Our student robotics club wants a six-wheeled field robot with a small weeding arm for next season. It drives by itself between maize rows 0.75 m apart, on loose soil and headlands of up to 10°, and should stand still on such a slope too. We build one a year. Keep it within 700 mm long with the arm parked, 350 wide and 350 high, with 30 mm clear under the belly at its lowest. Ready to run it may weigh 10 kg. I want 1.2 m/s, 20 minutes on a charge, and a stop button on top that halts it within half a metre on the level. It meets dust, thrown soil, dew and the odd shower, but no hose.

The arm carries a 0.3 kg tool that sets its own depth, so it only has to move it in plan: 130 mm forward of the parked place, and 70 mm to either side somewhere in that field. We own the charger (six lithium cells, 22.2 V), a laser scanner (60 wide, 86 high, two M3 holes 51 apart underneath), a depth camera (90 x 25 x 25, two M3 holes 45 apart in its back) and a box computer (172 x 127 x 57, 1.8 kg, M4 holes at 162 x 76). Rate the drive for 120 W taken in. Students add sensors all the time, and those should bolt on without drilling.

Everything we don't own yet should come to under 4,000 euros. The workshop has the usual saws, lathes, mills, welding, woodworking and printers, and we can order castings, mouldings, machined and cut parts, circuit boards and coatings from the normal suppliers.

---

**What the row asks for**

Ten kilograms on six wheels is 98/6 = 16.4 N a wheel. On a 10° slope the weight pulls back with 17 N, and I allow 15% of the weight, 15 N, for loose soil. For a knock I take the robot running into a stone at 1.4 m/s: 9.8 J taken up in about 30 mm is some 320 N at one wheel. That sizes the shafts and housings of the running gear.

Steered wheels would need extra actuators and room to swing within 350 mm. I steer by the speed difference of the two sides instead, which needs no more parts. The price is scrubbing. With the axles 150 mm apart, the four corner tyres are dragged sideways, so I wrap them in tape and let them slide while the spiked middle pair grips. At a friction of 0.5 that is 4 × 16.4 × 0.5 × 0.15 = 4.9 N m, or 0.43 N m at each motor with the 238 mm track and 62 mm wheel radius. The climb needs 32 N × 0.062 / 6 = 0.33 N m.

The 120 W gives 20 W a motor. A 25 mm gearmotor with a 34:1 gearbox gives 0.45 N m rated and 0.85 N m peak. At 24 V it turns at 220 rpm, so a 124 mm wheel runs at 1.4 m/s.

**Wheels that stay on the soil**

Six wheels on rigid axles would leave some hanging over every clod. Each motor therefore lies in its own swing housing, in line with its wheel, on a lengthwise pin 20 mm from the centre line. The wheel moves up 6° and down 12°, about 10 and 21 mm. More bump would bring the tyre against its spring. The coil-over stands 52 mm from the pin and the wheel 99 mm, so on average the damper sees 16.4 × 99/52 = 31 N, less the arm's and wheel's own weight. The spring, squeezed 12 mm at 2.3 N/mm, gives 28 N when level, and still presses at full droop.

Hanging the wheel on the gearbox shaft would be cheapest. The tyre's middle is 23 mm from the motor's face, and 320 N × 23 mm on a 4 mm shaft (6.3 mm³) is about 1,170 MPa, so it would bend. I put a 6000 ball bearing in a turned aluminium cup, 10 mm from the tyre's middle. The shaft then takes 320 × 10/13 = 246 N over the 3 mm between motor and brass wheel adapter, about 120 MPa.

The housings are nylon powder prints in PA12. Moulds for a single robot would eat the whole 4,000 euros, while printing lets me build ears, lead post and cooling windows into one piece. I estimate 14 to 25 MPa in them under the knock, still to be tested.

**One sheet, three levels**

A welded tube frame would be stiff, but it would need a bracket for every sensor. I use 2 mm 5052 aluminium for all eleven sheet-metal pieces, so one cutting order covers them. The main deck, 120 × 380 mm, has holes on a 10 mm grid, and the two upper plates repeat the grid for M3. Pairs of bent cross plates hold the pivot pins. Four of the six hang under the deck on 40 mm posts, the other two on the pins and the battery bays. A knock along a pin bends them most, which is to be tested.

The scanner stands on the nose. The computer lies flat behind it on a printed tray, under a cover plate at 236 mm, which leaves 114 mm of the height limit for the depth camera on its post. Two three-cell 5 Ah packs lie crosswise in bays between the axles, low and evenly spread fore and aft.

**An arm with its motors on the nose**

A serial arm would carry its second motor and lead out at the elbow. A five-bar linkage keeps both servos on the nose, with no wire in the moving arm. The shoulders are 75 mm apart, the inner links 82 mm and the outer ones 114 mm between axes. With the elbows 76 mm apart the tool stands 82 + √(114² − 38²) = 190 mm ahead of the shoulders. Stretched, the robot is about 750 mm long, so the arm has to fold; parked, the outer links lie almost in one line across the nose.

The links move horizontally, so the servos don't lift the tool. Stretched out, the inner links run parallel and a side push acts on 82 mm: 5 N makes 0.41 N m between two servos rated 0.5 N m each, with 2.5 N m at stall. The weight goes into an 8 mm stainless shaft between a 608 bearing below and the servo's output bearing above. Links and bracket are PA12 with reamed bearing seats. At elbows and tool joint, metal bushes stand 0.3 mm proud, so the nuts clamp metal and not nylon.

**Current, leads and mud**

The motors take 120/22.2 = 5.4 A, the computer 1.2, the small electronics 0.65 and both stalled servos about 1.7: 9 A in all. One controller a motor would mean six of them. I use two, each feeding three motors through a board that limits every motor to 1.66 A, which adds up to a controller's 5 A. The stop button drops two relays: one cuts the supply, the other lays each side's motors across a braking resistor. The computer stays on.

Power and motor boards sit in printed covers. Each motor's leads are tied to a post on its housing and cross the pivot in a slack loop on the way to the motor board; those of the front motors run there in two looms under the deck. The packs charge in place through a nine-pole socket under the main switch.

**Putting it together**

Swing housings go onto their pins between two cross plates, and the three axle modules are screwed under the deck after the motor board and controllers are in. Then come coil-overs, power case, tray, upper plates, arm and wheels. The battery bays follow, with four screws each from below, and the power cover closes last. With its wheel off, its leads unplugged and their ties cut, a motor draws out outwards after two screws. To renew a pack the robot must be propped up.

**Against the brief**

- Size: met. About 600 mm long parked, 300 wide (320 with the wheels at full droop) and 315 high with the camera tilted up, against 700, 350 and 350.
- Ground clearance: met. Level, the motor housings are 39 mm up and the bay screws 44; at full bump 44 − 99 × sin 6° = 34 mm remain, and 30 are asked.
- Mass: I reckon with 10 kg, cables included, which leaves no reserve, so what holding brakes and rain protection add must come off elsewhere; to be tested on the scales.
- Speed: about 1.3 m/s at 22.2 V, but only 1.2 near the end of a charge, at 20.4 V, which is just what is asked and allows nothing for load. The loaded speed has to be worked out from the motor's curve, and a faster motor with no less torque at the wheel chosen if it falls short; on loose soil to be tested. Drive power: met as a rating, six times 20 W; at the current limit it is briefly 6 × 1.66 A × 22.2 V = 221 W.
- Climbing 10°: the torque suffices, 0.33 of 0.45 N m; the grip of the taped tyres is to be tested. Turning on the spot takes 0.43 N m for scrubbing and 0.15 for the soil, which is above the rating and below the peak: to be tested. On a 10° headland the side driving uphill needs 0.18 more, 0.76 in all, close under the current limit's 0.83. How long the motors bear that heat must be worked out before release; if too short, they must be stronger ones.
- Driving by itself between the rows: 225 mm stay free on each side. Scanner and computer are fitted, but the software is still to be written and tested.
- Standing still on 10°: missed. The motors brake but don't hold, and I estimate a creep of 0.13 m/s, so it can roll into someone on a headland. Before release the drive needs spring-applied holding brakes that also close when its supply is cut; until then, chock it.
- Stopping: the button stands on top, 14 mm above the cover plate. I estimate 0.2 m from 1.3 m/s, where half a metre is allowed; to be tested.
- Run time: met. 5 Ah / 9 A is 33 minutes, or 27 on 80% of the charge, for the 20 wanted.
- Charger: met, six cells in series.
- Arm: met. 154 mm forward of the parked place (130 needed), and at least 80 mm to either side (70 needed) with one shoulder swung forward. Sag under the 0.3 kg tool is to be tested.
- Dust, soil and dew: to be tested, but only with the sealed motors and covers named next, as the motors' cans and the sensor board now lie open. Showers: missed, because motors and servos have no seals. Before release the gearmotors and their holding brakes must be sealed kinds, whose length and price have to be worked out, and the packs, servos, computer, depth camera and other open electronics need covers that keep rain off but let the heat out. None of these changes is in the model yet: it still has unsealed gearmotors without holding brakes, lacks the rain covers, and has had no weight taken off to make up for them.
- Own scanner, camera and computer: met, on their own threads at 51, 45 and 162 × 76 mm. Adding sensors without drilling: met by the 10 mm hole grid.
- Cost: not costed, so the 4,000 euros stay open until the parts list is priced, with brakes, sealed motors and rain covers in it. The single sheet thickness, prints without moulds and two controllers instead of six serve it.

design.py (build123d, millimetres) builds the pieces and their assembly, and ends with product, the parts list, where each made piece names the folder of its shop programs. Its other words: bodies: what moves as one, the first standing still; joins: how the copies of a body hold; joints: a tree, each at 0 in the pose drawn; stops: copies that meet at the end of a range; loops: pins that close a linkage; rolls: how it runs on the floor; springs: their two ends; cables: drawn only; order: each copy with the way it comes from, and how far; show: about six seconds of the product at work; along: threaded on before the wire is fixed; bends: pressed aside as the other moves; yearly: how many are made in a year; spec: the ratings, loads, sizes and flows of such a product; drives: what moves each axis; tools: tool points with their payload. Part 1 of 5:

FILE: design.py
"""A six-wheeled field robot with a five-bar weeding arm. It faces -y; +x is its left."""

import math

from build123d import *


# Sheet and hole grid
SHEET, BEND_R = 2, 2
GRID, FRAME_HOLE, DECK_HOLE, CLINCH_HOLE = 10, 4, 3.2, 4.2
M2_CLEAR, M3_CLEAR, M3_BORE, M3_NUT_AF = 2.4, 3.4, 6.5, 5.8
INSERT_D, INSERT_L, SMALL_INSERT_D, SMALL_INSERT_L = 4, 6, 3, 4  # heat-set inserts M3 and M2
TIGHT, RING_TIGHT = 0.05, 0.1  # interference of a bush or sleeve, and of a ball bearing, in a reamed nylon seat
RELIEF_L, RELIEF_DEEP = 1.2, 0.4  # groove at a bearing's shoulder, in which the reamer runs out

# Running gear
AXLE_Z, WHEELBASE, WHEEL_X = 62, 150, 119
AXLES = (-WHEELBASE, 0, WHEELBASE)
PIVOT_X, PIN_D, PIN_L, PIN_THREAD, TOMMY_HOLE = 20, 5.96, 76, 9, 3
BUSH_D, BUSH_OD, BUSH_L, BUSH_FLANGE, BUSH_T, END_PLAY = 6, 8, 8, 12, 1, 0.3
BUMP, DROOP = 6, 12  # with more bump the tyre would rub its spring
MOTOR_X, MOTOR_D, MOTOR_L, MOTOR_HOLES, MOTOR_PILOT = 96, 25, 52, 17, 7  # face of a 25 mm gearmotor
SHAFT_D, SHAFT_L, SHAFT_FLAT, MOTOR_TERMINAL = 4, 12.5, 1.5, 8.3
HOUSING_D, HOUSING_BORE, HOUSING_X, EYE_D = 32, 25.2, 46, 16
WEB_X, WEB_ROOT = 61, 17  # the webs run out to here, and are this far from the motor's axis
PLATE_D, PLATE_T, PLATE_FLOOR, PLATE_SCREW, PLATE_BOSS = 45, 3, 2, 19, 8  # motor and plate draw out towards the wheel
B6000, CUP_D, CUP_BORE, CUP_L, CUP_HOLE = (10, 26, 8), 30, 23.2, 17, 4  # the plate's cup holds the wheel's bearing 10 from the tyre's middle
WINDOW_W, WINDOW_BELOW, WINDOW_ABOVE = 16, (50, 76), (50, 61)  # the motor's can is open to the air between these x
EAR_Y, EAR_W, EAR_T = 21, 11, 8
GRIP_X, GRIP_T, GRIP_Z, GRIP_KNOB = 26, 5, 80, 2  # a tie holds the leads to a post, and keeps pull and flexing off the motor's terminals
ADAPTER_L, ADAPTER_AF, ADAPTER_BORE, SET_SCREW_Z, RIM_HEX = 20, 12, 10, 3.5, 5  # 12 mm wheel hexagon
ADAPTER_D, ADAPTER_HEX = B6000[0] + 0.01, WHEEL_X - MOTOR_X - CUP_L  # the bearing is pressed on up to the hexagon
RIM_D, RIM_W, RIM_LIP, RIM_SEAT, RIM_WEB = 63, 56, 2, 58, 4
TYRE_R, TYRE_W, LUG_R, LUGS, LUG_W, LUG_SWEEP, SPIKES = 56.5, 62, 60, 18, 8, 20, (8, 19)
TAPE_W, TAPE_T, TENT_R = 60, 0.3, 4
SPIKE_R, SPIKE_FOOT, SPIKE_TIP = AXLE_Z - TAPE_T - 0.03, 2.3, 1.3

# Coil-overs
DAMPER_X, LOWER_EYE_Z, UPPER_EYE_Z, DAMPER_EYE, DAMPER_EYE_W = 72, 88, 143, 8, 6
DAMPER_L = UPPER_EYE_Z - LOWER_EYE_Z
COLLAR_DROP, CUP_RISE, PISTON_RISE, PISTON_T, DAMPER_ROOF = 18, 11, 35, 2, 10
RUBBER_D, RUBBER_TIP, RUBBER_L = 11, 7, 8  # bump rubber on the rod: it bears from 3 degrees on, and is squeezed by a third at full bump
SPRING_D, SPRING_WIRE, SPRING_TURNS = 18, 1.5, 6.5
SPRING_FREE = 38  # carries 10 kg level and still presses at full droop
SPRING_L = DAMPER_L - COLLAR_DROP - CUP_RISE
FORK_GAP, FORK_GRIP = 6.4, 15
SADDLE_W, SADDLE_L, SADDLE_FOOT, SADDLE_NOSE = 21, 44, 5, 7
CLEVIS_IN, CLEVIS_OUT, CLEVIS_L, CLEVIS_NOSE, CLEVIS_T, CLEVIS_DROP, CLEVIS_SCREW_Y = 46.5, 82, 39, 19, 5, 7, 15
HOOK_REACH, HOOK_PLAY = 5, 0.3  # the clevis hooks under the deck's edge

# Lower frame
DECK_Z, DECK_W, DECK_L, LIP, LIP_HOLE = 142, 120, 380, 21, 15
EDGE_X = 50  # outer row of the grid
EDGE_BREAK = 0.3  # chamfer on both edges of the main deck's outline, and on the outer rims of the holes in its lips
FRAME_POST, FRAME_Z, FLANGE, FOOT_L, POST_Y = 40, 48, 22, 17, 25
FLANGE_Z = DECK_Z - SHEET - FRAME_POST
BULKHEAD_W, BULKHEAD_Z, BULKHEAD_R = 136, 92, 10
BAY_W, BAY_L, BAY_Z, BAY_R, BAY_SCREW = 152, 62, 95, 6, (40, 25)
FLOOR_Z, FOOT_Z = FRAME_Z, FRAME_Z + SHEET  # a bay hangs under the bulkheads' feet, and comes off only to renew its pack
PACK, PACK_Y, STRAP_W, STRAP_T = (138, 26, 46), 5, 16, 1  # a 3S 5 Ah pack, its length
FOAM_L, FOAM_H, FOAM_THICK, FOAM_THIN, PAD_T, END_PAD_H = 142, 42, 25, 15, 5, 40
PACK_TOP = FLOOR_Z + PAD_T + PACK[2]
GROMMET_HOLE, GROMMET_AT = 20, (10, 25)
NOSE_BOLT_Z = (AXLE_Z + 2 * GRID, DECK_Z - LIP_HOLE)

# Upper decks
HIGH_POST, LOW_POST, TONGUE_W = 60, 30, 72
RAISED_Z = DECK_Z + HIGH_POST + SHEET
RAISED_Y, RAISED_TONGUE, RAISED_R, RAISED_POST_Y, STACK_POST = (-91, 81), -115, 8, -85, (25, 70)
COVER_Z = RAISED_Z + LOW_POST + SHEET
COVER_W, COVER_Y, COVER_TONGUE, COVER_R, COVER_POST_X, COVER_POST_Y = 200, (75, 225), 60, 10, 90, (95, 205)
TRAY_Z = COVER_Z - SHEET - HIGH_POST
TRAY_W, TRAY_Y, TRAY_T, TRAY_LEG, TRAY_LEG_Y, TRAY_SCREW_Y = 196, (79, 213), 10, 11, (85, 175), (95, 135, 175)
PC, PC_Y, PC_SCREW, SERIAL_X, SERIAL_Z = (172, 127, 57), 82, (81, 38), 57, 42
PC_MID = PC_Y + PC[1] / 2
USB_PORTS, ETHERNET_PORT, SUPPLY_PORT = ((-40, 26), (-20, 14), (0, 14), (20, 26)), (38, 24), (-64, 20)  # x and z on its back

# Stop housing: the button stands upright behind the cover and above it, the main switch faces the rear
STOP_AT, STOP_TOP, STOP_BOX, STOP_WALL, STOP_HOLE = (72, 255), 223, 46, 3, 16.2
STOP_TOE, STOP_FOOT_T, STOP_SLOT, STOP_SCREW, SWITCH_Z, SWITCH_HOLE = 190, 11, 12, (11, 207), 173, 12.2
CHARGE_Z, CHARGE_D, CHARGE_FLAT, CHARGE_ROOM = 146, 21, 9.3, 18  # under the switch, the cut-out of an SP21 socket for the charger

# Scanner
SCANNER_Y, SCANNER_W, SCANNER_H, SCANNER_BODY, SCANNER_LID, SCANNER_HOLES, M12_X, M12_Z = -146, 60, 86, 39, 3.5, 51, 15, 9
CRADLE_W, CRADLE_T, CRADLE_BACK, CRADLE_FRONT, CRADLE_EAR = 90, 7, 28, 35, 17
SCANNER_Z = DECK_Z + CRADLE_T
SCANNER_THREAD, SCANNER_GRIP = 2.8, 3.7  # the TiM571's blind M3 holes, and the cradle under an M3 x 6

# Electrics
CASE, CASE_WALL, CASE_Y, CASE_SCREW, CASE_BOARD = (92, 42, 28), 2, (-140, 100), (40, 15), 17
CONTROLLER, CONTROLLER_HOLE, CASE_NOTCH, DRIVE_NOTCH = (70, 36), (31, 12), (53, 19), 24
DRIVE_PORT, ENCODER_PORT, COMMAND_PORT, PORT_DROP, POLE_PITCH = -14.5, 4, 18, 4.5, 5.08  # sockets on a controller's inboard edge
SPREADER_L, GAP_PAD_T = 54, 1.5  # a pad of 2 mm, as squeezed against the deck
CONVERTER_Y, MODULE_HOLES = -20, 50
ADAPTER, ADAPTER_AT, ADAPTER_USB, ADAPTER_INLET, ADAPTER_BUS = (18, 48, 15), (36, 36), 17, 6, (-8, -17)  # and its sockets along y
HOLDER_X, HOLDER_Y, HOLDER_H, HOLDER_SCREW_Y, HUB = (-46, -23.5), (10, 66), 36, (25, 65), (18, 51.4, 54)
HUB_PORTS, HUB_PORT_Z, HUB_INLET = (-17, 0, 17), 42, (-9, 45)
BOARD, BOARD_Y, BOARD_T, BOARD_POST_X, BOARD_POST_Y, BOARD_GAP = (72, 68), -25, 1.6, 30, (-45, 5), 3
CARRIER, CARRIER_T = (92, 77), 3
BOARD_Z = DECK_Z + LOW_POST + CARRIER_T + BOARD_GAP
MODULE_AT, USB_Z = (-16, 10), 8  # the microcontroller on the board
TIE_BAND, TIE_W, TIE_H, LOOM_TIE_H, DECK_TIE, BUS_TIE = 2.5, 9, 6.8, 18, (-15, 15), (35, -15)  # a cable tie, the room inside, and where they sit
TRUNK_X, TRUNK_Z, TRUNK_TIE_Y = 35, 135, (-65, -5)  # the two looms under the deck

# Power board: upright along the left edge, with fuses and plugs facing outwards; places on it are (rearwards, upwards)
POWER_BOARD, POWER_AT, POWER_SCREW_U, POWER_SCREW_V = (150, 48), (55, -3, 174), (-70, -30, 70), (-19, 7)
PACK_INLETS, PACK_FUSE = ((-60, -11), (60, -11)), (-60, 10.5)
BALANCE_INLETS, CHARGE_OUTLET = ((-70, -6), (70, -6)), (54, 9)
DRIVE_OUTLETS, DRIVE_FUSE_V = ((-49, -15), (-39, -15), (-21, -15)), 3  # controller 1, controller 2, servo converter
LOGIC_OUTLETS, LOGIC_FUSE = ((-10, -19), (-1, -19), (8, -19)), (40, 4)  # scanner, computer, USB hub
LINK_SOCKET, STOP_SOCKET, SWITCH_PADS, SWITCH_PITCH = (21, -19), (37, -19), (47.6, -8), 7.2
RELAY_AT, RELAY, RELAY_PINS = (19, -0.5), (31.8, 27.4, 20), ((3.3, 9.4), (5.8, -8.4))
XT60_PITCH, VH_PITCH, FUSE_PINS = 7.2, 3.96, (1.7, 5)
FUSE_SPOTS = [PACK_FUSE, *((u, DRIVE_FUSE_V) for u, _ in DRIVE_OUTLETS), LOGIC_FUSE]

# Its case and cover, measured outwards from the board's back and upwards from the deck
THIN_WALL, COVER_PLAY = 1.5, 0.3
POWER_BACK, POWER_DEEP, POWER_FLOOR, POWER_STEP = 4, 37, 5.5, (-1.7, 8.5)  # the step clears the screws of the clevis
POWER_TOP, POWER_KNEE, POWER_EAVE, POWER_CORNER = 59.5, 7, 35.5, 6  # the roof starts under the raised deck, and slopes outwards
POWER_FEET, POWER_FOOT_W, POWER_BOSS, POWER_COVER_U = [(EDGE_X - GRID, y) for y in (-75, -35, 65)], 7, 8, 12
EXIT_X, EXIT_DEEP, POWER_WINDOW = 89, 7, ((12, 32), 16)  # leads leave by notches in the floor, which also drain it, and by a window under the tray
EXITS = {"front balance": (-71, 2.4), "front pack": (-63, 3.8), "controller 1": (-52, 5.6), "controller 2": (-42, 5.6), "converter": (-24, 4.8), "link": (18, 7.6),
         "scanner": (33, 5), "hub": (40, 5.6), "computer": (47.5, 5.6), "rear pack": (57, 3.8), "rear balance": (67, 2.4)}  # y and width

# Motor board: under the deck, over the rear axle, with its parts downwards; places on it are (to the right, rearwards)
MOTOR_BOARD, MOTOR_BOARD_Y, MOTOR_BOARD_SCREW, MOTOR_BOARD_DROP, MOTOR_BOARD_ROOM = (86, 54), 155, (30, 20), 8, 9
MOTOR_OUTLETS = [(a, b) for a in (36.5, -36.5) for b in (10, -10, 0)]  # in the order of the wheels
FEED_SOCKET, LIMIT_SOCKET = (0, -21), (17.5, -21)
BRAKE_AT, BRAKE, REGULATOR_AT, REGULATOR = (0, 1.5), (12.7, 29, 15.7), (-17, -21), (11.6, 8.5, 11)

# Depth camera and what stands on the cover
FOOT_Y, FOOT, FOOT_SCREW, SOCKET, CLAMP_Z = 95, (52, 32, 6), (20, 10), (27, 21, 33), 24
POST_W, POST_SINK, TILT_Z, TILT_TONGUE, TILT_FORK, TILT_RANGE = 12, 24, 284, 8, 20, (-10, 30)
CAMERA, CAMERA_Y, CAMERA_Z, CAMERA_HOLES, HEAD_T = (90, 25, 25), 85, 297, 45, 5
LENSES = (-33, -13, 17, 33)
MAST_AT, MAST_POST, MAST_H, MAST_TOP, MAST_TURN, IMU_HOLES = (90, 145), 20, 44, 26, -54, 14
RECEIVER_AT, RECEIVER_TURN = (-11, 184), -8

# Arm
SHOULDER_X, SHOULDER_Y, SERVO_SPLAY, SERVO_HOLES, HORN_PCD, HORN_T = 37.5, -243, 28, ((-15, 10), (15, 10), (-15, 27), (15, 27)), 16, 3
BRACKET_W, BRACKET_WALL, BRACKET_BOLT_X, SHELF_Z, SHELF_T, SHELF_CORNER, SHELF_NOSE = 116, 8, 20, 141, 10, -249, (30, -263)
LOW_SHELF_Z, LOW_SHELF_T, GUSSET_T, GUSSET_Y, RIB_T, RIB_Y = 77, 14, 6, -215, 8, -251
FOLD_STOP = (-261, 104)  # y and top of the rib's nose, which keeps the tool joint 3 ahead of its dead centre
NOSE_Y, SHELF_SOCKET = -DECK_L / 2, (-19, -5.5)
HUB_D, HUB_FLANGE_T, HUB_L, HUB_SCREW_Z, FLAT_TURN = 12, 3.5, 22, 5, 28
HUB_SQUARE, HORN_D, HUB_RIM, HUB_POCKET = 5, 20, 1.5, (9, 1.5)  # the rim centres the hub on the horn
PILOT_D, PILOT_PLAY, SERVO_FLOAT = 24, 0.1, 3.2  # the shelf's bore is reamed in line with the bearing and centres the servo, whose screws float
HUB_Z = SHELF_Z - HORN_T - HUB_L
SPINDLE_D, SPINDLE_HEAD, SPINDLE_HEAD_T, SPINDLE_TIP, TIP_CORNERS, SLIP = 8, 12, 3, 13, 6.8, 0.02
SQUARE_PLAY = 0.05  # a side; the hub's screw takes it up
SPINDLE_FLAT = HUB_SQUARE / 2 - SQUARE_PLAY
HUB_GAP, LINK_SCREW_Z, LINK_SCREW_GRIP = 0.5, 89, 5
B608, B6900, B6701 = (8, 22, 7), (10, 22, 6), (12, 18, 4)  # ball bearings of shoulder, elbow and tool joint
LINK_W, INNER_Z, INNER_T, INNER_RUN, INNER_BEND, SHIM_T = 32, 97, 12, 41, 34, 1
OUTER_L, OUTER_T, JOGGLE, JOGGLE_AT = 114, 10, 6, (25, 33)
CLOSED, CLOSED_FROM, NOTCH_FROM = 38, 18, 30  # angle between the outer links just past full reach, and where their reliefs start from the tool
ELBOW_BUSH, TOOL_BUSH = (14, 16), (15, 18)  # body and flange: nuts and bearings are clamped on metal, not on nylon
BUSH_PROUD = 0.3  # under the link, by more than a print scatters
LINK_BUSH_L = OUTER_T + BUSH_PROUD
SHOULDER_L, SHOULDER_THREAD, ELBOW_WASHER_T = 20, 13, 1.6  # ISO 7379 10 x 20, M8
OUTER_Z = INNER_Z - SHIM_T - OUTER_T
SHOULDER_RANGE, ELBOW_RANGE = 90, 175
LEFT_FOLD = 5  # the left link stands this far behind crosswise
CAP_T, CAP_BACK, CAP_SCREWS = 4, 19, ((12.5, 0), (-13, 8), (-13, -8))
SLEEVE_BORE, SLEEVE_NECK, SLEEVE_FLANGE, SLEEVE_AF, SLEEVE_FLANGE_T, SLEEVE_LIFT = 10, 14, 19, 17, 2, 0.6
SLEEVE_GRIP = 2 * JOGGLE + LINK_BUSH_L
SLEEVE_TAIL, SLEEVE_THREAD, SLEEVE_PITCH = 7, 9, 1  # M12 x 1 for a thin nut ISO 4035
SOCKET_L, SOCKET_HOLE = 14, 8  # a tool's spigot seats on this step and is drawn down by its own nut
TOOL_SPACER = 2 * JOGGLE - OUTER_T  # faced to suit the shoulder between the bearings
TUBE_CAMERA, TUBE_AT, TUBE_TILT, TUBE_SINK, TUBE_SCREW = (14, 30), (-257, 66), 50, 2, 20  # it looks ahead at the ground under the tool
LEAD_HOLE, LEAD_Z, PEG_D, PEG_NARROW, PEG_L = 10.5, 110, 3.8, 2.8, 2

UP = (Align.CENTER, Align.CENTER, Align.MIN)
CUT = Mode.SUBTRACT
BOTH = (-1, 1)


def sin(degrees):
    return math.sin(math.radians(degrees))


def cos(degrees):
    return math.cos(math.radians(degrees))


def turned(x, y, degrees):
    return x * cos(degrees) - y * sin(degrees), x * sin(degrees) + y * cos(degrees)


def damper_length(swing):
    """Eye to eye, with the wheel raised by that angle."""
    arm = DAMPER_X - PIVOT_X
    return math.dist(turned(arm, LOWER_EYE_Z - AXLE_Z, swing), (arm, UPPER_EYE_Z - AXLE_Z))


STROKE_IN, STROKE_OUT = DAMPER_L - damper_length(BUMP), damper_length(-DROOP) - DAMPER_L


def grid(columns, rows, y=0):
    return [((i - (columns - 1) / 2) * GRID, y + (j - (rows - 1) / 2) * GRID) for j in range(rows) for i in range(columns)]


def corners(x, y):
    return [(i * x, j * y) for j in BOTH for i in BOTH]


def pairs(x, ys):
    return [(i * x, y) for y in ys for i in BOTH]


def rod(d, start, end, mode=Mode.ADD):
    """A round boss or hole between two points."""
    way = Vector(end) - Vector(start)
    with Locations(Plane(start, z_dir=way)):
        Cylinder(d / 2, way.length, align=UP, mode=mode)


def block(xs, ys, zs, mode=Mode.ADD):
    """A box between two values on each axis."""
    with Locations(tuple(sum(span) / 2 for span in (xs, ys, zs))):
        Box(*(abs(b - a) for a, b in (xs, ys, zs)), mode=mode)


def bores(d, spots, low, high, mode=CUT):
    """Upright holes, or bosses, from one height to another."""
    with Locations(*[(x, y, low) for x, y in spots]):
        Cylinder(d / 2, high - low, align=UP, mode=mode)


def spun(points, mode=Mode.ADD):
    """Revolves an outline of (radius, z) about z."""
    with BuildSketch(Plane.XZ) as outline:
        Polygon(*points, align=None)
    revolve(outline.sketch, Axis.Z, mode=mode)


def folded(path, plane):
    """The section of a sheet whose middle follows path round square bends."""
    ways = [(Vector(b) - Vector(a)).normalized() for a, b in zip(path, path[1:])]
    lefts = [Vector(-w.Y, w.X) * (SHEET / 2) for w in ways]
    shifts = [lefts[0], *(a + b for a, b in zip(lefts, lefts[1:])), lefts[-1]]
    with BuildSketch(plane) as section:
        Polygon(*[Vector(p) - s for p, s in zip(path, shifts)], *[Vector(p) + s for p, s in zip(path, shifts)][::-1], align=None)
        for p, s, a, b in zip(path[1:], shifts[1:], ways, ways[1:]):
            inward = s * a.cross(b).Z
            fillet(section.vertices().sort_by_distance(Vector(p) + inward)[0], BEND_R)
            fillet(section.vertices().sort_by_distance(Vector(p) - inward)[0], BEND_R + SHEET)
    return section.sketch


def tongued(width, ys, tongue, radius):
    """Corners (x, y, radius) of a plate with a tongue at its front."""
    step = min(radius, (ys[0] - tongue) / 2 - 0.5)
    half = [(TONGUE_W / 2, tongue, step), (TONGUE_W / 2, ys[0], step), (width / 2, ys[0], radius), (width / 2, ys[1], radius)]
    return half + [(-x, y, r) for x, y, r in half[::-1]]


def rounded_plate(outline, holes, thickness=SHEET):
    """A flat plate below z = 0 from corners (x, y, radius) and holes (x, y, diameter)."""
    with BuildPart() as plate:
        with BuildSketch() as flat:
            Polygon(*[c[:2] for c in outline], align=None)
            for x, y, r in outline:
                if r:
                    fillet(flat.vertices().sort_by_distance((x, y, 0))[0], r)
            for d in sorted({h[2] for h in holes}):
                with Locations(*[h[:2] for h in holes if h[2] == d]):
                    Circle(d / 2, mode=CUT)
        extrude(amount=-thickness)
    return plate.part


def oblong(width, length, radius, y=0):
    return [(i * width / 2, y + j * length / 2, radius) for i, j in ((1, -1), (1, 1), (-1, 1), (-1, -1))]


def sized(spots, d):
    return [(x, y, d) for x, y in spots]


# Hole patterns and outlines of the sheet pieces
FRAME_POSTS = pairs(EDGE_X, [y - POST_Y for y in AXLES] + [WHEELBASE + POST_Y])
DECK_CLINCH = pairs(EDGE_X, [y + s * CLEVIS_SCREW_Y for y in AXLES for s in BOTH]) + pairs(CASE_SCREW[0], TRAY_SCREW_Y) + POWER_FEET
DECK_STANDS = [(x, MOTOR_BOARD_Y + y) for x, y in corners(*MOTOR_BOARD_SCREW)]
DECK_GRID = [p for p in grid(11, 36) if math.dist(p, GROMMET_AT) > GROMMET_HOLE / 2 + 5 and p not in FRAME_POSTS + DECK_CLINCH + DECK_STANDS]
DECK_HOLES = (sized(DECK_GRID, FRAME_HOLE) + sized(FRAME_POSTS + pairs(STACK_POST[0], STACK_POST[1:]), M3_CLEAR)
              + sized(DECK_CLINCH + DECK_STANDS, CLINCH_HOLE) + sized([GROMMET_AT], GROMMET_HOLE))
LIP_HOLES = [(x, CLINCH_HOLE if abs(x) == BRACKET_BOLT_X else FRAME_HOLE) for x, _ in grid(11, 1)]
WALL_HOLES = [(x, z, {(PIVOT_X, 0): M3_CLEAR, (BRACKET_BOLT_X, NOSE_BOLT_Z[0] - AXLE_Z): CLINCH_HOLE}.get((abs(x), z), FRAME_HOLE)) for x, z in grid(11, 3, GRID)]
TOP_HOLES = sized(pairs(EDGE_X, [PIN_L / 2 - POST_Y]), M3_CLEAR)
FOOT_HOLES = sized(pairs(BAY_SCREW[0], [PIN_L / 2 + BAY_SCREW[1] - WHEELBASE / 2]), CLINCH_HOLE)
STRAP_SLOTS, STRAP_SLOT = [PACK_Y + s * (PACK[1] + STRAP_T) / 2 for s in BOTH], (STRAP_W + 1, 3)
BAY_FLOOR_HOLES = [p for p in grid(13, 6) if abs(p[0]) > GRID or all(abs(p[1] - y) > 6 for y in STRAP_SLOTS)]
BAY_WALL_HOLES = grid(5, 3, BAY_Z - FLOOR_Z - 2 * GRID)
RAISED_OUTLINE = tongued(DECK_W, RAISED_Y, RAISED_TONGUE, RAISED_R)
RAISED_HOLES = sized(grid(11, 17, -5) + grid(7, 2, -100) + pairs(STACK_POST[0], STACK_POST[1:]), DECK_HOLE)
COVER_OUTLINE = tongued(COVER_W, COVER_Y, COVER_TONGUE, COVER_R)
COVER_HOLES = sized(grid(19, 14, WHEELBASE) + grid(3, 2, STACK_POST[1]) + pairs(STACK_POST[0], STACK_POST[1:]), DECK_HOLE)
PLATE_HOLES = [(0, s * MOTOR_HOLES / 2) for s in BOTH] + pairs(PLATE_SCREW, [0])
POWER_HOLES = sized([(u, v) for u in POWER_SCREW_U for v in POWER_SCREW_V], DECK_HOLE)
MOTOR_BOARD_HOLES = sized(corners(*MOTOR_BOARD_SCREW), DECK_HOLE)
BOARD_HOLES = sized(pairs(BOARD_POST_X, [y - BOARD_Y for y in BOARD_POST_Y]), DECK_HOLE)
CARRIER_OUTLINE = oblong(*CARRIER, 5, (BOARD[1] - CARRIER[1]) / 2)
CARRIER_HOLES = [(x, y, M3_CLEAR) for x, y, _ in BOARD_HOLES] + sized(pairs(CARRIER[0] / 2 - 5, [BOARD[1] / 2 - CARRIER[1] + 5]), M3_CLEAR)
FOAM_ROOMS = sorted(pairs(BAY_SCREW[0], [3]) + pairs(PIVOT_X, [AXLE_Z - FOOT_Z + 5]))  # over the bay's nuts and the pivot screws
FOAM_NOTCHES = [(x + dx, y, 0) for x, high in FOAM_ROOMS for dx, y in ((-5, 0), (-5, high), (5, high), (5, 0))]
FOAM_OUTLINE = [(-FOAM_L / 2, 0, 0), *FOAM_NOTCHES, (FOAM_L / 2, 0, 0), (FOAM_L / 2, FOAM_H, 4), (-FOAM_L / 2, FOAM_H, 4)]
PAD_OUTLINE, END_PAD_OUTLINE = oblong(*PACK[:2], 3), oblong(END_PAD_H, PACK[1], 3)


# ---- Sheet pieces

def make_main_deck():
    """Origin: the middle of the top face."""
    y, z = (DECK_L - SHEET) / 2, -SHEET / 2
    with BuildPart() as deck:
        extrude(folded([(-y, -LIP), (-y, z), (y, z), (y, -LIP)], Plane.YZ), DECK_W / 2, both=True)
        sides = deck.edges().group_by(Axis.X)
        chamfer(sides[0] + sides[-1] + deck.edges().filter_by(Axis.X).group_by(Axis.Z)[0], EDGE_BREAK)
        for d in (FRAME_HOLE, M3_CLEAR, CLINCH_HOLE, GROMMET_HOLE):
            bores(d, [h[:2] for h in DECK_HOLES if h[2] == d], -SHEET, 0)
        with BuildSketch(Plane.XZ):
            for x, d in LIP_HOLES:
                with Locations((x, -LIP_HOLE)):
                    Circle(d / 2)
        extrude(amount=DECK_L / 2, both=True, mode=CUT)
        rims = deck.edges().filter_by(GeomType.CIRCLE).group_by(Axis.Y)
        chamfer(rims[0] + rims[-1], EDGE_BREAK)
    return deck.part


def cross_plate(width, top_flange, foot):
    """Origin: on the face towards the swing arms, at the height of the pivots."""
    y, low = -SHEET / 2, FRAME_Z - AXLE_Z
    high = (FLANGE_Z if top_flange else BULKHEAD_Z) - AXLE_Z
    path = [(-FOOT_L, low + SHEET / 2), (y, low + SHEET / 2)] if foot else [(y, low)]
    path += [(y, high - SHEET / 2), (FLANGE - SHEET, high - SHEET / 2)] if top_flange else [(y, high)]
    with BuildPart() as plate:
        extrude(folded(path, Plane.YZ), width / 2, both=True)
        if top_flange:
            fillet(plate.edges().filter_by(Axis.Z).group_by(Axis.Y)[-1], BAY_R)
            bores(M3_CLEAR, [h[:2] for h in TOP_HOLES], high - SHEET, high)
        else:
            fillet(plate.edges().filter_by(Axis.Y).group_by(Axis.Z)[-1], BULKHEAD_R)
        if foot:  # carries the bay
            bores(CLINCH_HOLE, [h[:2] for h in FOOT_HOLES], low, low + SHEET)
        with BuildSketch(Plane.XZ):
            for x, z, d in WALL_HOLES:
                with Locations((x, z)):
                    Circle(d / 2)
        extrude(amount=SHEET, mode=CUT)
    return plate.part


def make_end_plate():
    return cross_plate(DECK_W, top_flange=True, foot=False)


def make_flanged_bulkhead():
    return cross_plate(DECK_W, top_flange=True, foot=True)


def make_plain_bulkhead():
    return cross_plate(BULKHEAD_W, top_flange=False, foot=True)


def make_battery_bay():
    """Origin: the middle of the floor's upper face."""
    x, z, high = (BAY_W - SHEET) / 2, -SHEET / 2, BAY_Z - FLOOR_Z
    with BuildPart() as bay:
        extrude(folded([(-x, high), (-x, z), (x, z), (x, high)], Plane.XZ), BAY_L / 2, both=True)
        fillet(bay.edges().filter_by(Axis.X).group_by(Axis.Z)[-1], BAY_R)
        with BuildSketch():
            with Locations(*BAY_FLOOR_HOLES):
                Circle(FRAME_HOLE / 2)
            with Locations(*[(0, y) for y in STRAP_SLOTS]):  # for the strap
                SlotOverall(*STRAP_SLOT)
        extrude(amount=-SHEET, mode=CUT)
        with BuildSketch(Plane.YZ):
            with Locations(*BAY_WALL_HOLES):
                Circle(FRAME_HOLE / 2)
        extrude(amount=BAY_W / 2, both=True, mode=CUT)
    return bay.part


def make_raised_deck():
    return rounded_plate(RAISED_OUTLINE, RAISED_HOLES)


def make_computer_cover():
    return rounded_plate(COVER_OUTLINE, COVER_HOLES)


def make_board_carrier():
    return rounded_plate(CARRIER_OUTLINE, CARRIER_HOLES, CARRIER_T)


def make_thick_foam():
    return rounded_plate(FOAM_OUTLINE, [], FOAM_THICK)


def make_thin_foam():
    return rounded_plate(FOAM_OUTLINE, [], FOAM_THIN)


def make_pack_pad():
    return rounded_plate(PAD_OUTLINE, [], PAD_T)


def make_end_pad():
    return rounded_plate(END_PAD_OUTLINE, [], PAD_T)


def make_power_board():
    with BuildPart() as board:
        Box(*POWER_BOARD, BOARD_T, align=UP)
        bores(DECK_HOLE, [h[:2] for h in POWER_HOLES], 0, BOARD_T)
        for d, parts, pins in ((4.5, PACK_INLETS, [(0, s * XT60_PITCH / 2) for s in BOTH]), (3, [SWITCH_PADS], pairs(SWITCH_PITCH / 2, [0])),
                               (1.8, FUSE_SPOTS, corners(*FUSE_PINS)), (1.7, DRIVE_OUTLETS, pairs(VH_PITCH / 2, [0])), (1.6, [RELAY_AT], RELAY_PINS)):
            bores(d, [(u + x, v + y) for u, v in parts for x, y in pins], 0, BOARD_T)  # for the pins that carry the main current
    return board.part


def make_motor_board():
    with BuildPart() as board:
        Box(*MOTOR_BOARD, BOARD_T, align=UP)
        bores(DECK_HOLE, [h[:2] for h in MOTOR_BOARD_HOLES], 0, BOARD_T)
        pins = [(a, b + s * VH_PITCH / 2) for a, b in MOTOR_OUTLETS for s in BOTH] + [(FEED_SOCKET[0] + (k - 1.5) * VH_PITCH, FEED_SOCKET[1]) for k in range(4)]
        bores(1.7, pins, 0, BOARD_T)  # for the pins that carry the motors' current
    return board.part


def make_sensor_board():
    with BuildPart() as board:
        Box(*BOARD, BOARD_T, align=UP)
        bores(DECK_HOLE, [h[:2] for h in BOARD_HOLES], 0, BOARD_T)
    return board.part


# ---- Suspension and wheel drive

EYE_Y = PIN_L / 2 - BUSH_T - END_PLAY


def make_motor_housing():
    """Origin: on the pivot; the motor lies along +x and goes in from the wheel's end."""
    start, face, ear, web, grip = (x - PIVOT_X for x in (HOUSING_X, MOTOR_X, DAMPER_X, WEB_X, GRIP_X))
    knob = GRIP_Z - AXLE_Z + TIE_BAND / 2 + 0.5
    with BuildPart() as housing:
        with BuildSketch():  # webs from the tube to the pivot's barrel, which ties them
            Polygon((0, -EYE_Y), (EYE_D / 2, -EYE_Y), (web, -WEB_ROOT), (web, WEB_ROOT), (EYE_D / 2, EYE_Y), (0, EYE_Y), align=None)
            with Locations((EYE_D / 2, 0)):
                RectangleRounded(face, HOUSING_BORE + 1, 4, align=(Align.MIN, Align.CENTER), mode=CUT)
        extrude(amount=EYE_D / 2, both=True)
        rod(EYE_D, (0, -EYE_Y, 0), (0, EYE_Y, 0))
        rod(HOUSING_D, (start, 0, 0), (face, 0, 0))
        with BuildSketch(Plane.YZ.offset(face)):  # bosses for the motor's plate
            SlotCenterToCenter(2 * PLATE_SCREW, PLATE_BOSS, rotation=90)
        extrude(amount=-PLATE_BOSS)
        with BuildSketch():
            with Locations((ear, 0)):
                SlotCenterToCenter(2 * EAR_Y, EAR_W, rotation=90)
            side = [(start, EAR_Y), (ear + EAR_W / 2, EAR_Y), (face - PLATE_BOSS / 2, HOUSING_BORE / 2 + 2)]  # ribs beside the windows
            Polygon(*[(x, -y) for x, y in side], *side[::-1], align=None)
        extrude(amount=EAR_T / 2, both=True)
        with BuildSketch():  # post for the leads, with a knob above the tie
            with Locations((grip - GRIP_T / 2, 0)):
                RectangleRounded(GRIP_T, TIE_W, 1.2)
        extrude(amount=knob)
        with BuildSketch(Plane.XY.offset(knob)):
            with Locations((grip - GRIP_T / 2 - GRIP_KNOB / 2, 0)):
                RectangleRounded(GRIP_T + GRIP_KNOB, TIE_W + 2 * GRIP_KNOB, 2)
        extrude(amount=GRIP_KNOB)
        for s in BOTH:
            rod(INSERT_D, (face, 0, s * PLATE_SCREW), (face - PLATE_BOSS, 0, s * PLATE_SCREW), CUT)
        rod(HOUSING_BORE, (start, 0, 0), (face, 0, 0), CUT)
        chamfer([e for e in housing.edges().group_by(Axis.X)[-1].filter_by(GeomType.CIRCLE) if abs(e.radius - HOUSING_BORE / 2) < TIGHT], 0.5)
        rod(BUSH_OD - TIGHT, (0, -EYE_Y, 0), (0, EYE_Y, 0), CUT)
        chamfer([e for e in housing.edges().filter_by(GeomType.CIRCLE) if abs(e.radius - BUSH_OD / 2) < TIGHT and abs(e.arc_center.Y) > EYE_Y - 0.01], 0.4)
        bores(M3_CLEAR, [(ear, s * EAR_Y) for s in BOTH], -EAR_T, EAR_T)
        bores(TOMMY_HOLE + 1, [(0, 0)], -EYE_D, 0)  # a bar reaches the pin, and water runs out
        block((start, face), (-3, 3), (0, THERMISTOR_TOP + 0.4), CUT)  # way for the thermistor and its lead
        for s, (near, far) in zip(BOTH, (WINDOW_BELOW, WINDOW_ABOVE)):
            with BuildSketch():
                with Locations(((near + far) / 2 - PIVOT_X, 0)):
                    RectangleRounded(far - near, WINDOW_W, 5)
            extrude(amount=s * HOUSING_D, mode=CUT)
    return housing.part


CUP_STEP = CUP_L - B6000[2]
CUP_HOLE_Z = WHEEL_X - MOTOR_X - ADAPTER_L + SET_SCREW_Z


def make_motor_plate():
    """Origin: on the motor's face. The motor's pilot and the bearing's seat are cut in one chucking."""
    pilot, seat = MOTOR_PILOT / 2, (B6000[1] + SLIP) / 2
    with BuildPart() as plate:
        spun([(pilot + 0.3, 0), (PLATE_D / 2, 0), (PLATE_D / 2, PLATE_T), (CUP_D / 2, PLATE_T), (CUP_D / 2, CUP_L - 0.5), (CUP_D / 2 - 0.5, CUP_L), (seat + 0.4, CUP_L),
              (seat, CUP_L - 0.4), (seat, CUP_STEP), (CUP_BORE / 2, CUP_STEP), (CUP_BORE / 2, PLATE_FLOOR), (pilot, PLATE_FLOOR), (pilot, 0.3)])
        bores(M3_CLEAR, PLATE_HOLES, 0, PLATE_T)
        rod(CUP_HOLE, (-CUP_D, 0, CUP_HOLE_Z), (CUP_D, 0, CUP_HOLE_Z), CUT)  # a key reaches the adapter's set screw, and water runs out below
    return plate.part


def make_pivot_pin():
    with BuildPart() as pin:
        Cylinder(PIN_D / 2, PIN_L, align=UP)
        chamfer(pin.edges().filter_by(GeomType.CIRCLE), 0.3)
        bores(3, [(0, 0)], 0, PIN_THREAD)
        bores(3, [(0, 0)], PIN_L - PIN_THREAD, PIN_L)
        bores(2.5, [(0, 0)], 0, PIN_THREAD + 3)
        bores(2.5, [(0, 0)], PIN_L - PIN_THREAD - 3, PIN_L)
        rod(TOMMY_HOLE, (0, -PIN_D, PIN_L / 2), (0, PIN_D, PIN_L / 2), CUT)  # a bar holds the pin while its screws are turned
    return pin.part


def damper_fork(z, reach):
    """Bolt hole, head pocket and nut pocket across a damper's fork."""
    rod(DECK_HOLE, (0, -reach, z), (0, reach, z), CUT)
    rod(M3_BORE, (0, -reach, z), (0, -FORK_GRIP / 2, z), CUT)
    with BuildSketch(Plane.XZ.offset(-FORK_GRIP / 2)) as pocket:
        with Locations((0, z)):
            RegularPolygon(M3_NUT_AF / 2, 6, major_radius=False)
    extrude(pocket.sketch, FORK_GRIP / 2 - reach, mode=CUT)


def make_damper_saddle():
    """Origin: on the motor's axis, under the damper."""
    eye, seat, half = LOWER_EYE_Z - AXLE_Z, EAR_T / 2, SADDLE_L / 2
    top = eye + SADDLE_NOSE
    with BuildPart() as saddle:
        with BuildSketch(Plane.YZ):
            with BuildLine():
                Polyline((0, seat), (half, seat), (half, seat + SADDLE_FOOT))
                ThreePointArc((half, seat + SADDLE_FOOT), (half - 4, eye - 4), (FORK_GRIP / 2 + 1, top))
                Line((FORK_GRIP / 2 + 1, top), (0, top))
                mirror(about=Plane.YZ)
            make_face()
        extrude(amount=SADDLE_W / 2, both=True)
        with BuildSketch(Plane.XZ) as side:
            Polygon((-SADDLE_W / 2, 0), (SADDLE_W / 2, 0), (SADDLE_W / 2, eye - 4), (SADDLE_NOSE - 2, top - 0.2), (2 - SADDLE_NOSE, top - 0.2),
                    (-SADDLE_W / 2, eye - 4), align=None)
            fillet(side.vertices().filter_by(lambda v: v.Y > 0), 4)
        extrude(amount=half + 1, both=True, mode=Mode.INTERSECT)
        with BuildSketch(Plane.XY.offset(seat)):
            SlotCenterToCenter(2 * EAR_Y, EAR_W, rotation=90)
        extrude(amount=SADDLE_FOOT)
        rod(HOUSING_D + 0.5, (-SADDLE_W, 0, 0), (SADDLE_W, 0, 0), CUT)
        bores(M3_CLEAR, [(0, s * EAR_Y) for s in BOTH], 0, top)
        bores(M3_BORE, [(0, s * EAR_Y) for s in BOTH], seat + SADDLE_FOOT, top)
        block((-SADDLE_W, SADDLE_W), (-FORK_GAP / 2, FORK_GAP / 2), (eye - DAMPER_EYE / 2 - 1, top), CUT)
        damper_fork(eye, half)
    return saddle.part


def make_damper_clevis():
    """Origin: the middle of the damper's upper eye; +x points away from the deck."""
    inner, outer, edge = CLEVIS_IN - DAMPER_X, CLEVIS_OUT - DAMPER_X, DECK_W / 2 - DAMPER_X + 0.3
    seat, half = DECK_Z - UPPER_EYE_Z, CLEVIS_L / 2
    low, top, jaw, tip = seat - CLEVIS_DROP, seat + CLEVIS_T, seat - SHEET - HOOK_PLAY, edge - HOOK_REACH
    with BuildPart() as clevis:
        with BuildSketch(Plane.XY.offset(low)) as plan:
            Polygon((inner, -half), (edge + 6, -half), (outer, -CLEVIS_NOSE / 2), (outer, CLEVIS_NOSE / 2), (edge + 6, half), (inner, half), align=None)
            fillet(plan.vertices(), 3)
        extrude(amount=top - low)
        with BuildSketch(Plane.XZ) as side:
            Polygon((inner - 1, seat), (edge, seat), (edge, jaw), (tip + 0.6, jaw), (tip, jaw - 0.6), (tip, low + 0.5), (outer - 7, low + 0.5),
                    (outer + 0.5, seat - 1), (outer + 0.5, seat + 1), (outer - 4, top), (inner - 1, top), align=None)
        extrude(amount=half + 1, both=True, mode=Mode.INTERSECT)
        with BuildSketch():
            with Locations((outer, 0)):
                RectangleRounded(2 * (outer + DAMPER_EYE / 2 + 2), FORK_GAP, 1.5)
        extrude(amount=-low, both=True, mode=CUT)
        bores(M3_CLEAR, [(EDGE_X - DAMPER_X, s * CLEVIS_SCREW_Y) for s in BOTH], low, top)
        damper_fork(0, half)
    return clevis.part


def make_wheel_adapter():
    """Origin: the motor's end; the shaft's bore and the M4 thread meet inside."""
    with BuildPart() as adapter:
        with BuildSketch(Plane.XY.offset(ADAPTER_L - ADAPTER_HEX)):
            RegularPolygon(ADAPTER_AF / 2, 6, major_radius=False)
        extrude(amount=ADAPTER_HEX)
        r, corner = ADAPTER_D / 2, ADAPTER_AF / 2 + 1
        spun([(0, 0), (corner, 0), (corner, ADAPTER_L - 1), (corner - 1, ADAPTER_L), (0, ADAPTER_L)], Mode.INTERSECT)
        spun([(0, 0), (r - 0.5, 0), (r, 0.5), (r, ADAPTER_L - ADAPTER_HEX), (0, ADAPTER_L - ADAPTER_HEX)])
        bores(SHAFT_D, [(0, 0)], 0, ADAPTER_L)
        chamfer(adapter.edges().filter_by(GeomType.CIRCLE).group_by(Axis.Z)[0].sort_by(SortBy.RADIUS)[0], 0.3)
        rod(3, (0, 0, SET_SCREW_Z), (r + 1, 0, SET_SCREW_Z), CUT)
    return adapter.part


# ---- Printed mounts

def scanner_plan(half, back, front, bulge):
    with BuildSketch() as plan:
        with BuildLine():
            Polyline((-half, bulge - front), (-half, back), (half, back), (half, bulge - front))
            ThreePointArc((half, bulge - front), (0, -front), (-half, bulge - front))
        make_face()
        fillet(plan.vertices(), half / 12)
    return plan.sketch


CRADLE_SCREWS = [(x, y + CASE_Y[0] - SCANNER_Y) for x, y in corners(*CASE_SCREW)]


def make_scanner_cradle():
    """Origin: on the deck, under the scanner's axis."""
    wall, mid = SCANNER_W / 2 + 0.3, CASE_Y[0] - SCANNER_Y
    with BuildPart() as cradle:
        extrude(scanner_plan(CRADLE_W / 2, CRADLE_BACK, CRADLE_FRONT, 16), CRADLE_T)
        fillet(cradle.edges().group_by(Axis.Z)[-1], 1)
        for s in BOTH:  # ears that locate the scanner
            for z, thick, long in ((CRADLE_T - 1, 13, 22), (CRADLE_T + CRADLE_EAR, 5, 13)):
                with BuildSketch(Plane.XY.offset(z)):
                    with Locations((s * (wall + thick / 2), mid)):
                        RectangleRounded(thick, long, 1.5)
            loft()
        bores(M3_CLEAR, CRADLE_SCREWS, 0, CRADLE_T)
        bores(M3_BORE, CRADLE_SCREWS, CRADLE_T - 3, CRADLE_T + CRADLE_EAR)
        bores(M3_CLEAR, pairs(SCANNER_HOLES / 2, [0]), 0, CRADLE_T)
        bores(M3_BORE, pairs(SCANNER_HOLES / 2, [0]), 0, CRADLE_T - SCANNER_GRIP)
    return cradle.part


TRAY_SCREWS = pairs(CASE_SCREW[0], [y - PC_MID for y in TRAY_SCREW_Y])
COVER_POSTS = pairs(COVER_POST_X, COVER_POST_Y)
TRAY_GRIP, LEG_GRIP = 6, 5
CASE_SCREWS = [(x, y + CASE_Y[1]) for x, y in corners(*CASE_SCREW)]
STOP_SCREWS = [(STOP_AT[0] + s * STOP_SCREW[0], STOP_SCREW[1]) for s in BOTH]

def make_computer_tray():
    """Origin: on the top face, under the middle of the computer."""
    front, back, low = TRAY_Y[0] - PC_MID, TRAY_Y[1] - PC_MID, DECK_Z - TRAY_Z
    posts, case_screws, stop_screws = ([(x, y - PC_MID) for x, y in spots] for spots in (COVER_POSTS, CASE_SCREWS, STOP_SCREWS))
    with BuildPart() as tray:
        with BuildSketch():
            with Locations((0, (front + back) / 2)):
                RectangleRounded(TRAY_W, back - front, 4)
        extrude(amount=-TRAY_T)
        fillet(tray.edges().filter_by(Plane.XY), 1.5)
        with BuildSketch(Plane.XY.offset(-TRAY_T)):  # legs
            with Locations(*pairs(CASE_SCREW[0], [sum(TRAY_LEG_Y) / 2 - PC_MID])):
                SlotCenterToCenter(TRAY_LEG_Y[1] - TRAY_LEG_Y[0], TRAY_LEG, rotation=90)
        extrude(amount=low + TRAY_T)
        with BuildSketch():  # air and cable window
            RectangleRounded(2 * CASE_SCREW[0] - 2 * TRAY_LEG, PC[1] - 30, 8)
        extrude(amount=-TRAY_T, mode=CUT)
        bores(M3_CLEAR, TRAY_SCREWS + posts + stop_screws, low, 0)
        bores(M3_BORE, case_screws, low, 0)  # the driver reaches the rear controller's screws
        bores(INSERT_D, stop_screws, -INSERT_L, 0)
        bores(M3_BORE, TRAY_SCREWS, low + LEG_GRIP, 0)
        bores(M3_BORE, posts, -TRAY_T, -TRAY_GRIP)
        bores(4.5, corners(*PC_SCREW), -TRAY_T, 0)
        bores(10, corners(*PC_SCREW), -TRAY_T, -TRAY_GRIP)
        bores(M3_BORE, pairs(COVER_POST_X, [front + 7]), -4, 0)  # spare holes at the front corners
        bores(M3_CLEAR, pairs(COVER_POST_X, [front + 7]), -TRAY_T, 0)
    return tray.part


def make_stop_housing():
    """Origin: on the top face, at the button. Its two feet reach under the tray, and the leads run between them."""
    half, inside = STOP_BOX / 2, STOP_BOX / 2 - STOP_WALL
    seat, switch, charge, bottom = (z - STOP_TOP for z in (TRAY_Z - TRAY_T, SWITCH_Z, CHARGE_Z, CHARGE_Z - CHARGE_ROOM))
    low, toe, heel = seat - STOP_FOOT_T, STOP_TOE - STOP_AT[1], TRAY_Y[1] + 0.5 - STOP_AT[1]
    screws = [(x - STOP_AT[0], y - STOP_AT[1]) for x, y in STOP_SCREWS]
    with BuildPart() as housing:
        with BuildSketch(Plane.YZ) as side:
            Polygon((toe, low), (-half, low), (-half, bottom), (half, bottom), (half, 0), (-half, 0), (-half, switch + 30), (heel, seat + TRAY_T), (heel, seat), (toe, seat), align=None)
            fillet(side.vertices().filter_by(lambda v: abs(v.X) > half - 0.1 and (v.Y > -0.1 or v.Y < bottom + 0.1)), 2)
        extrude(amount=half, both=True)
        block((-inside, inside), (-inside, inside), (bottom, -STOP_WALL), CUT)
        block((-inside, inside), (heel, 0), (seat, switch + 15), CUT)  # the switch goes in here
        block((-inside, inside), (heel, -half), (seat, 0), CUT)
        block((-STOP_SLOT / 2, STOP_SLOT / 2), (toe, 0), (low - STOP_WALL, seat), CUT)
        bores(STOP_HOLE, [(0, 0)], -STOP_WALL, 0)
        rod(SWITCH_HOLE, (0, 0, switch), (0, half, switch), CUT)
        with BuildSketch(Plane.XZ):
            with Locations((0, charge)):
                Circle((CHARGE_D + COVER_PLAY) / 2)
            with Locations((0, charge + CHARGE_FLAT + COVER_PLAY / 2)):
                Rectangle(CHARGE_D, CHARGE_D, align=(Align.CENTER, Align.MIN), mode=CUT)
        extrude(amount=-half, mode=CUT)
        bores(M3_CLEAR, screws, low, seat)
    return housing.part


POWER_HALF, POWER_REAR = POWER_BOARD[0] / 2 + 0.5, -POWER_BACK - CASE_WALL
POWER_COVER_SCREWS = pairs(POWER_COVER_U, [POWER_FLOOR + CASE_WALL + POWER_BOSS / 2])


def make_power_case():
    """Origin: on the deck, under the middle of the board's back."""
    edge, floor, top = POWER_DEEP - COVER_PLAY, POWER_FLOOR + CASE_WALL, POWER_TOP - THIN_WALL - COVER_PLAY
    (step_x, step_z), end = POWER_STEP, POWER_HALF + COVER_PLAY + THIN_WALL
    feet = [(x - POWER_AT[0], y - POWER_AT[1]) for x, y in POWER_FEET]
    toe = feet[0][0] - POWER_FOOT_W
    under = [(POWER_REAR, step_z), (step_x, step_z), (step_x, POWER_FLOOR), (edge, POWER_FLOOR)]
    with BuildPart() as case:
        with BuildSketch(Plane.XZ):  # back wall and floor
            Polygon(*under, (edge, floor), (-COVER_PLAY, floor), (-COVER_PLAY, step_z + THIN_WALL), (-POWER_BACK, step_z + THIN_WALL), (-POWER_BACK, top),
                    (POWER_REAR, top), align=None)
        extrude(amount=POWER_HALF, both=True)
        chamfer(case.edges().filter_by(Axis.Z).group_by(Axis.X)[-1].sort_by(Axis.Y)[0], POWER_CORNER - 0.7)
        with BuildSketch(Plane.XZ.offset(-POWER_HALF)):  # low rear wall
            Polygon(*under, (edge, POWER_WINDOW[1]), (POWER_REAR, POWER_WINDOW[1]), align=None)
        extrude(amount=POWER_HALF - end)
        block(POWER_WINDOW[0], (POWER_HALF, end), (floor, POWER_WINDOW[1]), CUT)
        with BuildSketch(*[Plane.XZ.offset(-y) for _, y in feet]):  # feet, with ribs under the floor and up the back
            Polygon((toe, 0), (DECK_W / 2 - POWER_AT[0], 0), (edge - 10, POWER_FLOOR), (step_x, POWER_FLOOR), (step_x, step_z), (POWER_REAR, step_z),
                    (POWER_REAR, POWER_EAVE), (feet[0][0] + POWER_BOSS / 2, POWER_FLOOR), (toe, POWER_FLOOR), align=None)
        extrude(amount=POWER_FOOT_W / 2, both=True)
        bores(M3_CLEAR, feet, 0, POWER_FLOOR)
        for u, v, _ in POWER_HOLES:
            z = POWER_AT[2] + v - DECK_Z
            rod(POWER_BOSS, (0, u, z), (-POWER_BOSS, u, z))
            rod(INSERT_D, (0, u, z), (-INSERT_L - 1, u, z), CUT)
        for u, z in POWER_COVER_SCREWS:
            block((POWER_DEEP - POWER_BOSS, POWER_DEEP), (u - POWER_BOSS / 2, u + POWER_BOSS / 2), (POWER_FLOOR, z + POWER_BOSS / 2))
            rod(INSERT_D, (POWER_DEEP, u, z), (POWER_DEEP - POWER_BOSS, u, z), CUT)
        with BuildSketch(Plane.XY.offset(POWER_FLOOR)):
            for y, wide in EXITS.values():
                with Locations((POWER_DEEP, y - POWER_AT[1])):
                    RectangleRounded(2 * EXIT_DEEP, wide, 1)
        extrude(amount=CASE_WALL, mode=CUT)
    return case.part


def make_power_cover():
    """Origin: as for the case, over which it slides from outside."""
    rear, half = POWER_REAR - THIN_WALL, POWER_HALF + COVER_PLAY
    with BuildPart() as cover:
        for inset, mode in ((0, Mode.ADD), (THIN_WALL, CUT)):
            side, end, corner = POWER_DEEP + THIN_WALL - inset, half + THIN_WALL - inset, POWER_CORNER - 0.6 * inset
            with BuildPart(mode=mode):
                with BuildSketch(Plane.XZ):
                    Polygon((rear, POWER_FLOOR), (side, POWER_FLOOR), (side, POWER_EAVE - inset / 2), (POWER_KNEE - inset / 3, POWER_TOP - inset),
                            (rear, POWER_TOP - inset), align=None)
                extrude(amount=end, both=True)
                with BuildSketch():
                    Polygon((rear, -end), (side - corner, -end), (side, corner - end), (side, end), (rear, end), align=None)
                extrude(amount=POWER_TOP, mode=Mode.INTERSECT)
        block((rear, POWER_DEEP), (half, half + THIN_WALL), (0, POWER_WINDOW[1] + COVER_PLAY), CUT)  # for the case's rear wall
        for u, z in POWER_COVER_SCREWS:
            rod(M3_CLEAR, (POWER_DEEP, u, z), (POWER_DEEP + THIN_WALL, u, z), CUT)
    return cover.part


def make_motor_board_cover():
    """Origin: on the middle of the board's face. Its rim reaches up to the deck, and the plugs go in through windows."""
    rim, floor = COVER_PLAY + SHEET - MOTOR_BOARD_DROP - BOARD_T, MOTOR_BOARD_ROOM + THIN_WALL
    screws, hoods = corners(*MOTOR_BOARD_SCREW), ((BRAKE_AT, BRAKE), (REGULATOR_AT, REGULATOR))
    with BuildPart() as cover:
        for wall, mode in ((THIN_WALL, Mode.ADD), (0, CUT)):
            with BuildSketch(Plane.XY.offset(rim)):
                RectangleRounded(*(size + 2 * (THIN_WALL + wall) for size in MOTOR_BOARD), 2 + wall)
            extrude(amount=MOTOR_BOARD_ROOM + wall - rim, mode=mode)
            for at, (wide, long, high) in hoods:
                with Locations(at):
                    Box(wide + 2 * (0.8 + wall), long + 2 * (0.8 + wall), high + 1 + wall, align=UP, mode=mode)
        bores(7, screws, 0, MOTOR_BOARD_ROOM, Mode.ADD)
        bores(M3_CLEAR, screws, 0, floor)
        with BuildSketch(Plane.XY.offset(MOTOR_BOARD_ROOM)):
            with Locations(*[at for at in MOTOR_OUTLETS if not at[1]]):
                RectangleRounded(10.5, 29.5, 0.5)
            with Locations(FEED_SOCKET):
                RectangleRounded(17, 9.4, 0.5)
            with Locations(LIMIT_SOCKET):
                RectangleRounded(15, 6, 0.5)
        extrude(amount=BRAKE[2], mode=CUT)
    return cover.part


def make_controller_case():
    """Origin: the middle of the open top, which lies against the deck."""
    long, wide, high = CASE
    floor = CASE_WALL - high
    with BuildPart() as case:
        with BuildSketch():
            RectangleRounded(long, wide, 4)
        extrude(amount=-high)
        with BuildSketch():
            RectangleRounded(long - 2 * CASE_WALL, wide - 2 * CASE_WALL, 4)
        extrude(amount=floor, mode=CUT)
        bores(9, corners(*CASE_SCREW), floor, 0, Mode.ADD)
        bores(INSERT_D, corners(*CASE_SCREW), -INSERT_L - 2, 0)
        bores(6.5, corners(*CONTROLLER_HOLE), floor, floor + CASE_BOARD, Mode.ADD)
        bores(2.3, corners(*CONTROLLER_HOLE), floor + CASE_BOARD - 10, floor + CASE_BOARD)
        block((-CASE_NOTCH[0] / 2, CASE_NOTCH[0] / 2), (wide / 2 - CASE_WALL, wide / 2), (-CASE_NOTCH[1], 0), CUT)  # for the plugs
        block([DRIVE_PORT + s * DRIVE_NOTCH / 2 for s in BOTH], (wide / 2 - CASE_WALL, wide / 2), (floor, 0), CUT)  # the drive plug's is the wall's whole height
        with BuildSketch(Plane.XY.offset(-high)):  # the air comes in from below
            with GridLocations(7, 0, 7, 1):
                SlotOverall(28, 3, rotation=90)
        extrude(amount=CASE_WALL, mode=CUT)
    return case.part


HOLDER_AT = (sum(HOLDER_X) / 2, sum(HOLDER_Y) / 2)
HOLDER_FOOT = 3


def make_hub_holder():
    """Origin: on the deck, under the middle of the hub."""
    wide, long = HOLDER_X[1] - HOLDER_X[0], HOLDER_Y[1] - HOLDER_Y[0]
    screws = [(-EDGE_X - HOLDER_AT[0], y - HOLDER_AT[1]) for y in HOLDER_SCREW_Y]
    with BuildPart() as holder:
        with BuildSketch():
            with Locations((screws[0][0], (screws[0][1] + screws[1][1]) / 2 + 2)):
                RectangleRounded(16, screws[1][1] - screws[0][1] + 14, 3)
        extrude(amount=HOLDER_FOOT)
        with BuildSketch():
            RectangleRounded(wide, long, 1.5)
        extrude(amount=HOLDER_H)
        with Locations((0, 0, HOLDER_FOOT)):
            Box(HUB[0] + 0.5, HUB[1] + 0.5, HOLDER_H, align=UP, mode=CUT)
        block((-6, 3), (-long / 2, 0), (HOLDER_FOOT + 4, HOLDER_FOOT + 20), CUT)  # window in the front
        bores(M3_CLEAR, screws, 0, HOLDER_FOOT)
    return holder.part


CLAMP_Y = -SOCKET[1] / 2 - 2.5


def make_camera_foot():
    """Origin: on the cover, under the post."""
    with BuildPart() as foot:
        with BuildSketch():
            RectangleRounded(*FOOT[:2], 5)
        extrude(amount=FOOT[2])
        with BuildSketch():
            RectangleRounded(*SOCKET[:2], 5)
        extrude(amount=SOCKET[2])
        fillet(foot.edges().group_by(Axis.Z)[-1], 1)
        with BuildSketch(Plane.XZ):  # rib for the clamp screw
            with Locations((0, CLAMP_Z)):
                Circle(4)
                Rectangle(8, CLAMP_Z - 1, align=(Align.CENTER, Align.MAX))
        extrude(amount=-CLAMP_Y)
        with Locations((0, 0, SOCKET[2] - POST_SINK)):
            Box(POST_W + 0.4, POST_W + 0.4, POST_SINK, align=UP, mode=CUT)
        rod(M3_CLEAR, (0, CLAMP_Y, CLAMP_Z), (0, 0, CLAMP_Z), CUT)
        rod(INSERT_D, (0, CLAMP_Y, CLAMP_Z), (0, CLAMP_Y + INSERT_L, CLAMP_Z), CUT)
        bores(M3_CLEAR, corners(*FOOT_SCREW), 0, FOOT[2])
        bores(M3_BORE, corners(*FOOT_SCREW), FOOT[2] - 2.5, FOOT[2])
    return foot.part


def make_camera_post():
    """Origin: on the tilt axis."""
    low, half = COVER_Z + SOCKET[2] - POST_SINK - TILT_Z, POST_W / 2
    with BuildPart() as post:
        block((-half, half), (-half, half), (low, -half - 1))
        fillet(post.edges().filter_by(Axis.Z), 1)
        chamfer(post.edges().group_by(Axis.Z)[0], 0.6)
        with BuildSketch(Plane.YZ):  # tongue of the tilt joint
            Circle(half - 1)
            Rectangle(POST_W - 2, half + 1, align=(Align.CENTER, Align.MAX))
        extrude(amount=TILT_TONGUE / 2, both=True)
        rod(DECK_HOLE, (-half, 0, 0), (half, 0, 0), CUT)
    return post.part


def make_camera_head():
    """Origin: on the tilt axis."""
    face, mid, cheek, slot = CAMERA_Y - FOOT_Y, CAMERA_Z - TILT_Z, POST_W / 2, TILT_TONGUE + 0.2
    with BuildPart() as head:
        with BuildSketch(Plane.XZ.offset(-face)):
            with Locations((0, mid)):
                SlotOverall(CAMERA[0] - 2, CAMERA[2] - 1)
                RectangleRounded(30, CAMERA[2] + 1, 2)
        extrude(amount=-HEAD_T)
        with BuildSketch(Plane.YZ):  # fork, which the screw draws onto the tongue
            Circle(cheek)
            Polygon((face + 1, 0), (cheek, 0), (face + HEAD_T, mid + 8), (face + 1, mid + 8), align=None)
            heels = [turned(y, -cheek - 1, -end) for y, end in zip((4, -4), TILT_RANGE)]  # they meet the post's shoulders
            Polygon((cheek, 0), (-cheek - 1, 0), heels[1], (0, -cheek), heels[0], align=None)
        extrude(amount=TILT_FORK / 2, both=True)
        block((-slot / 2, slot / 2), (face, POST_W), (-POST_W, cheek + 1), CUT)
        rod(DECK_HOLE, (-TILT_FORK, 0, 0), (TILT_FORK, 0, 0), CUT)
        for s in BOTH:  # the depth camera's two M3 holes, 45 apart
            rod(M3_CLEAR, (s * CAMERA_HOLES / 2, face, mid), (s * CAMERA_HOLES / 2, face + HEAD_T, mid), CUT)
    return head.part
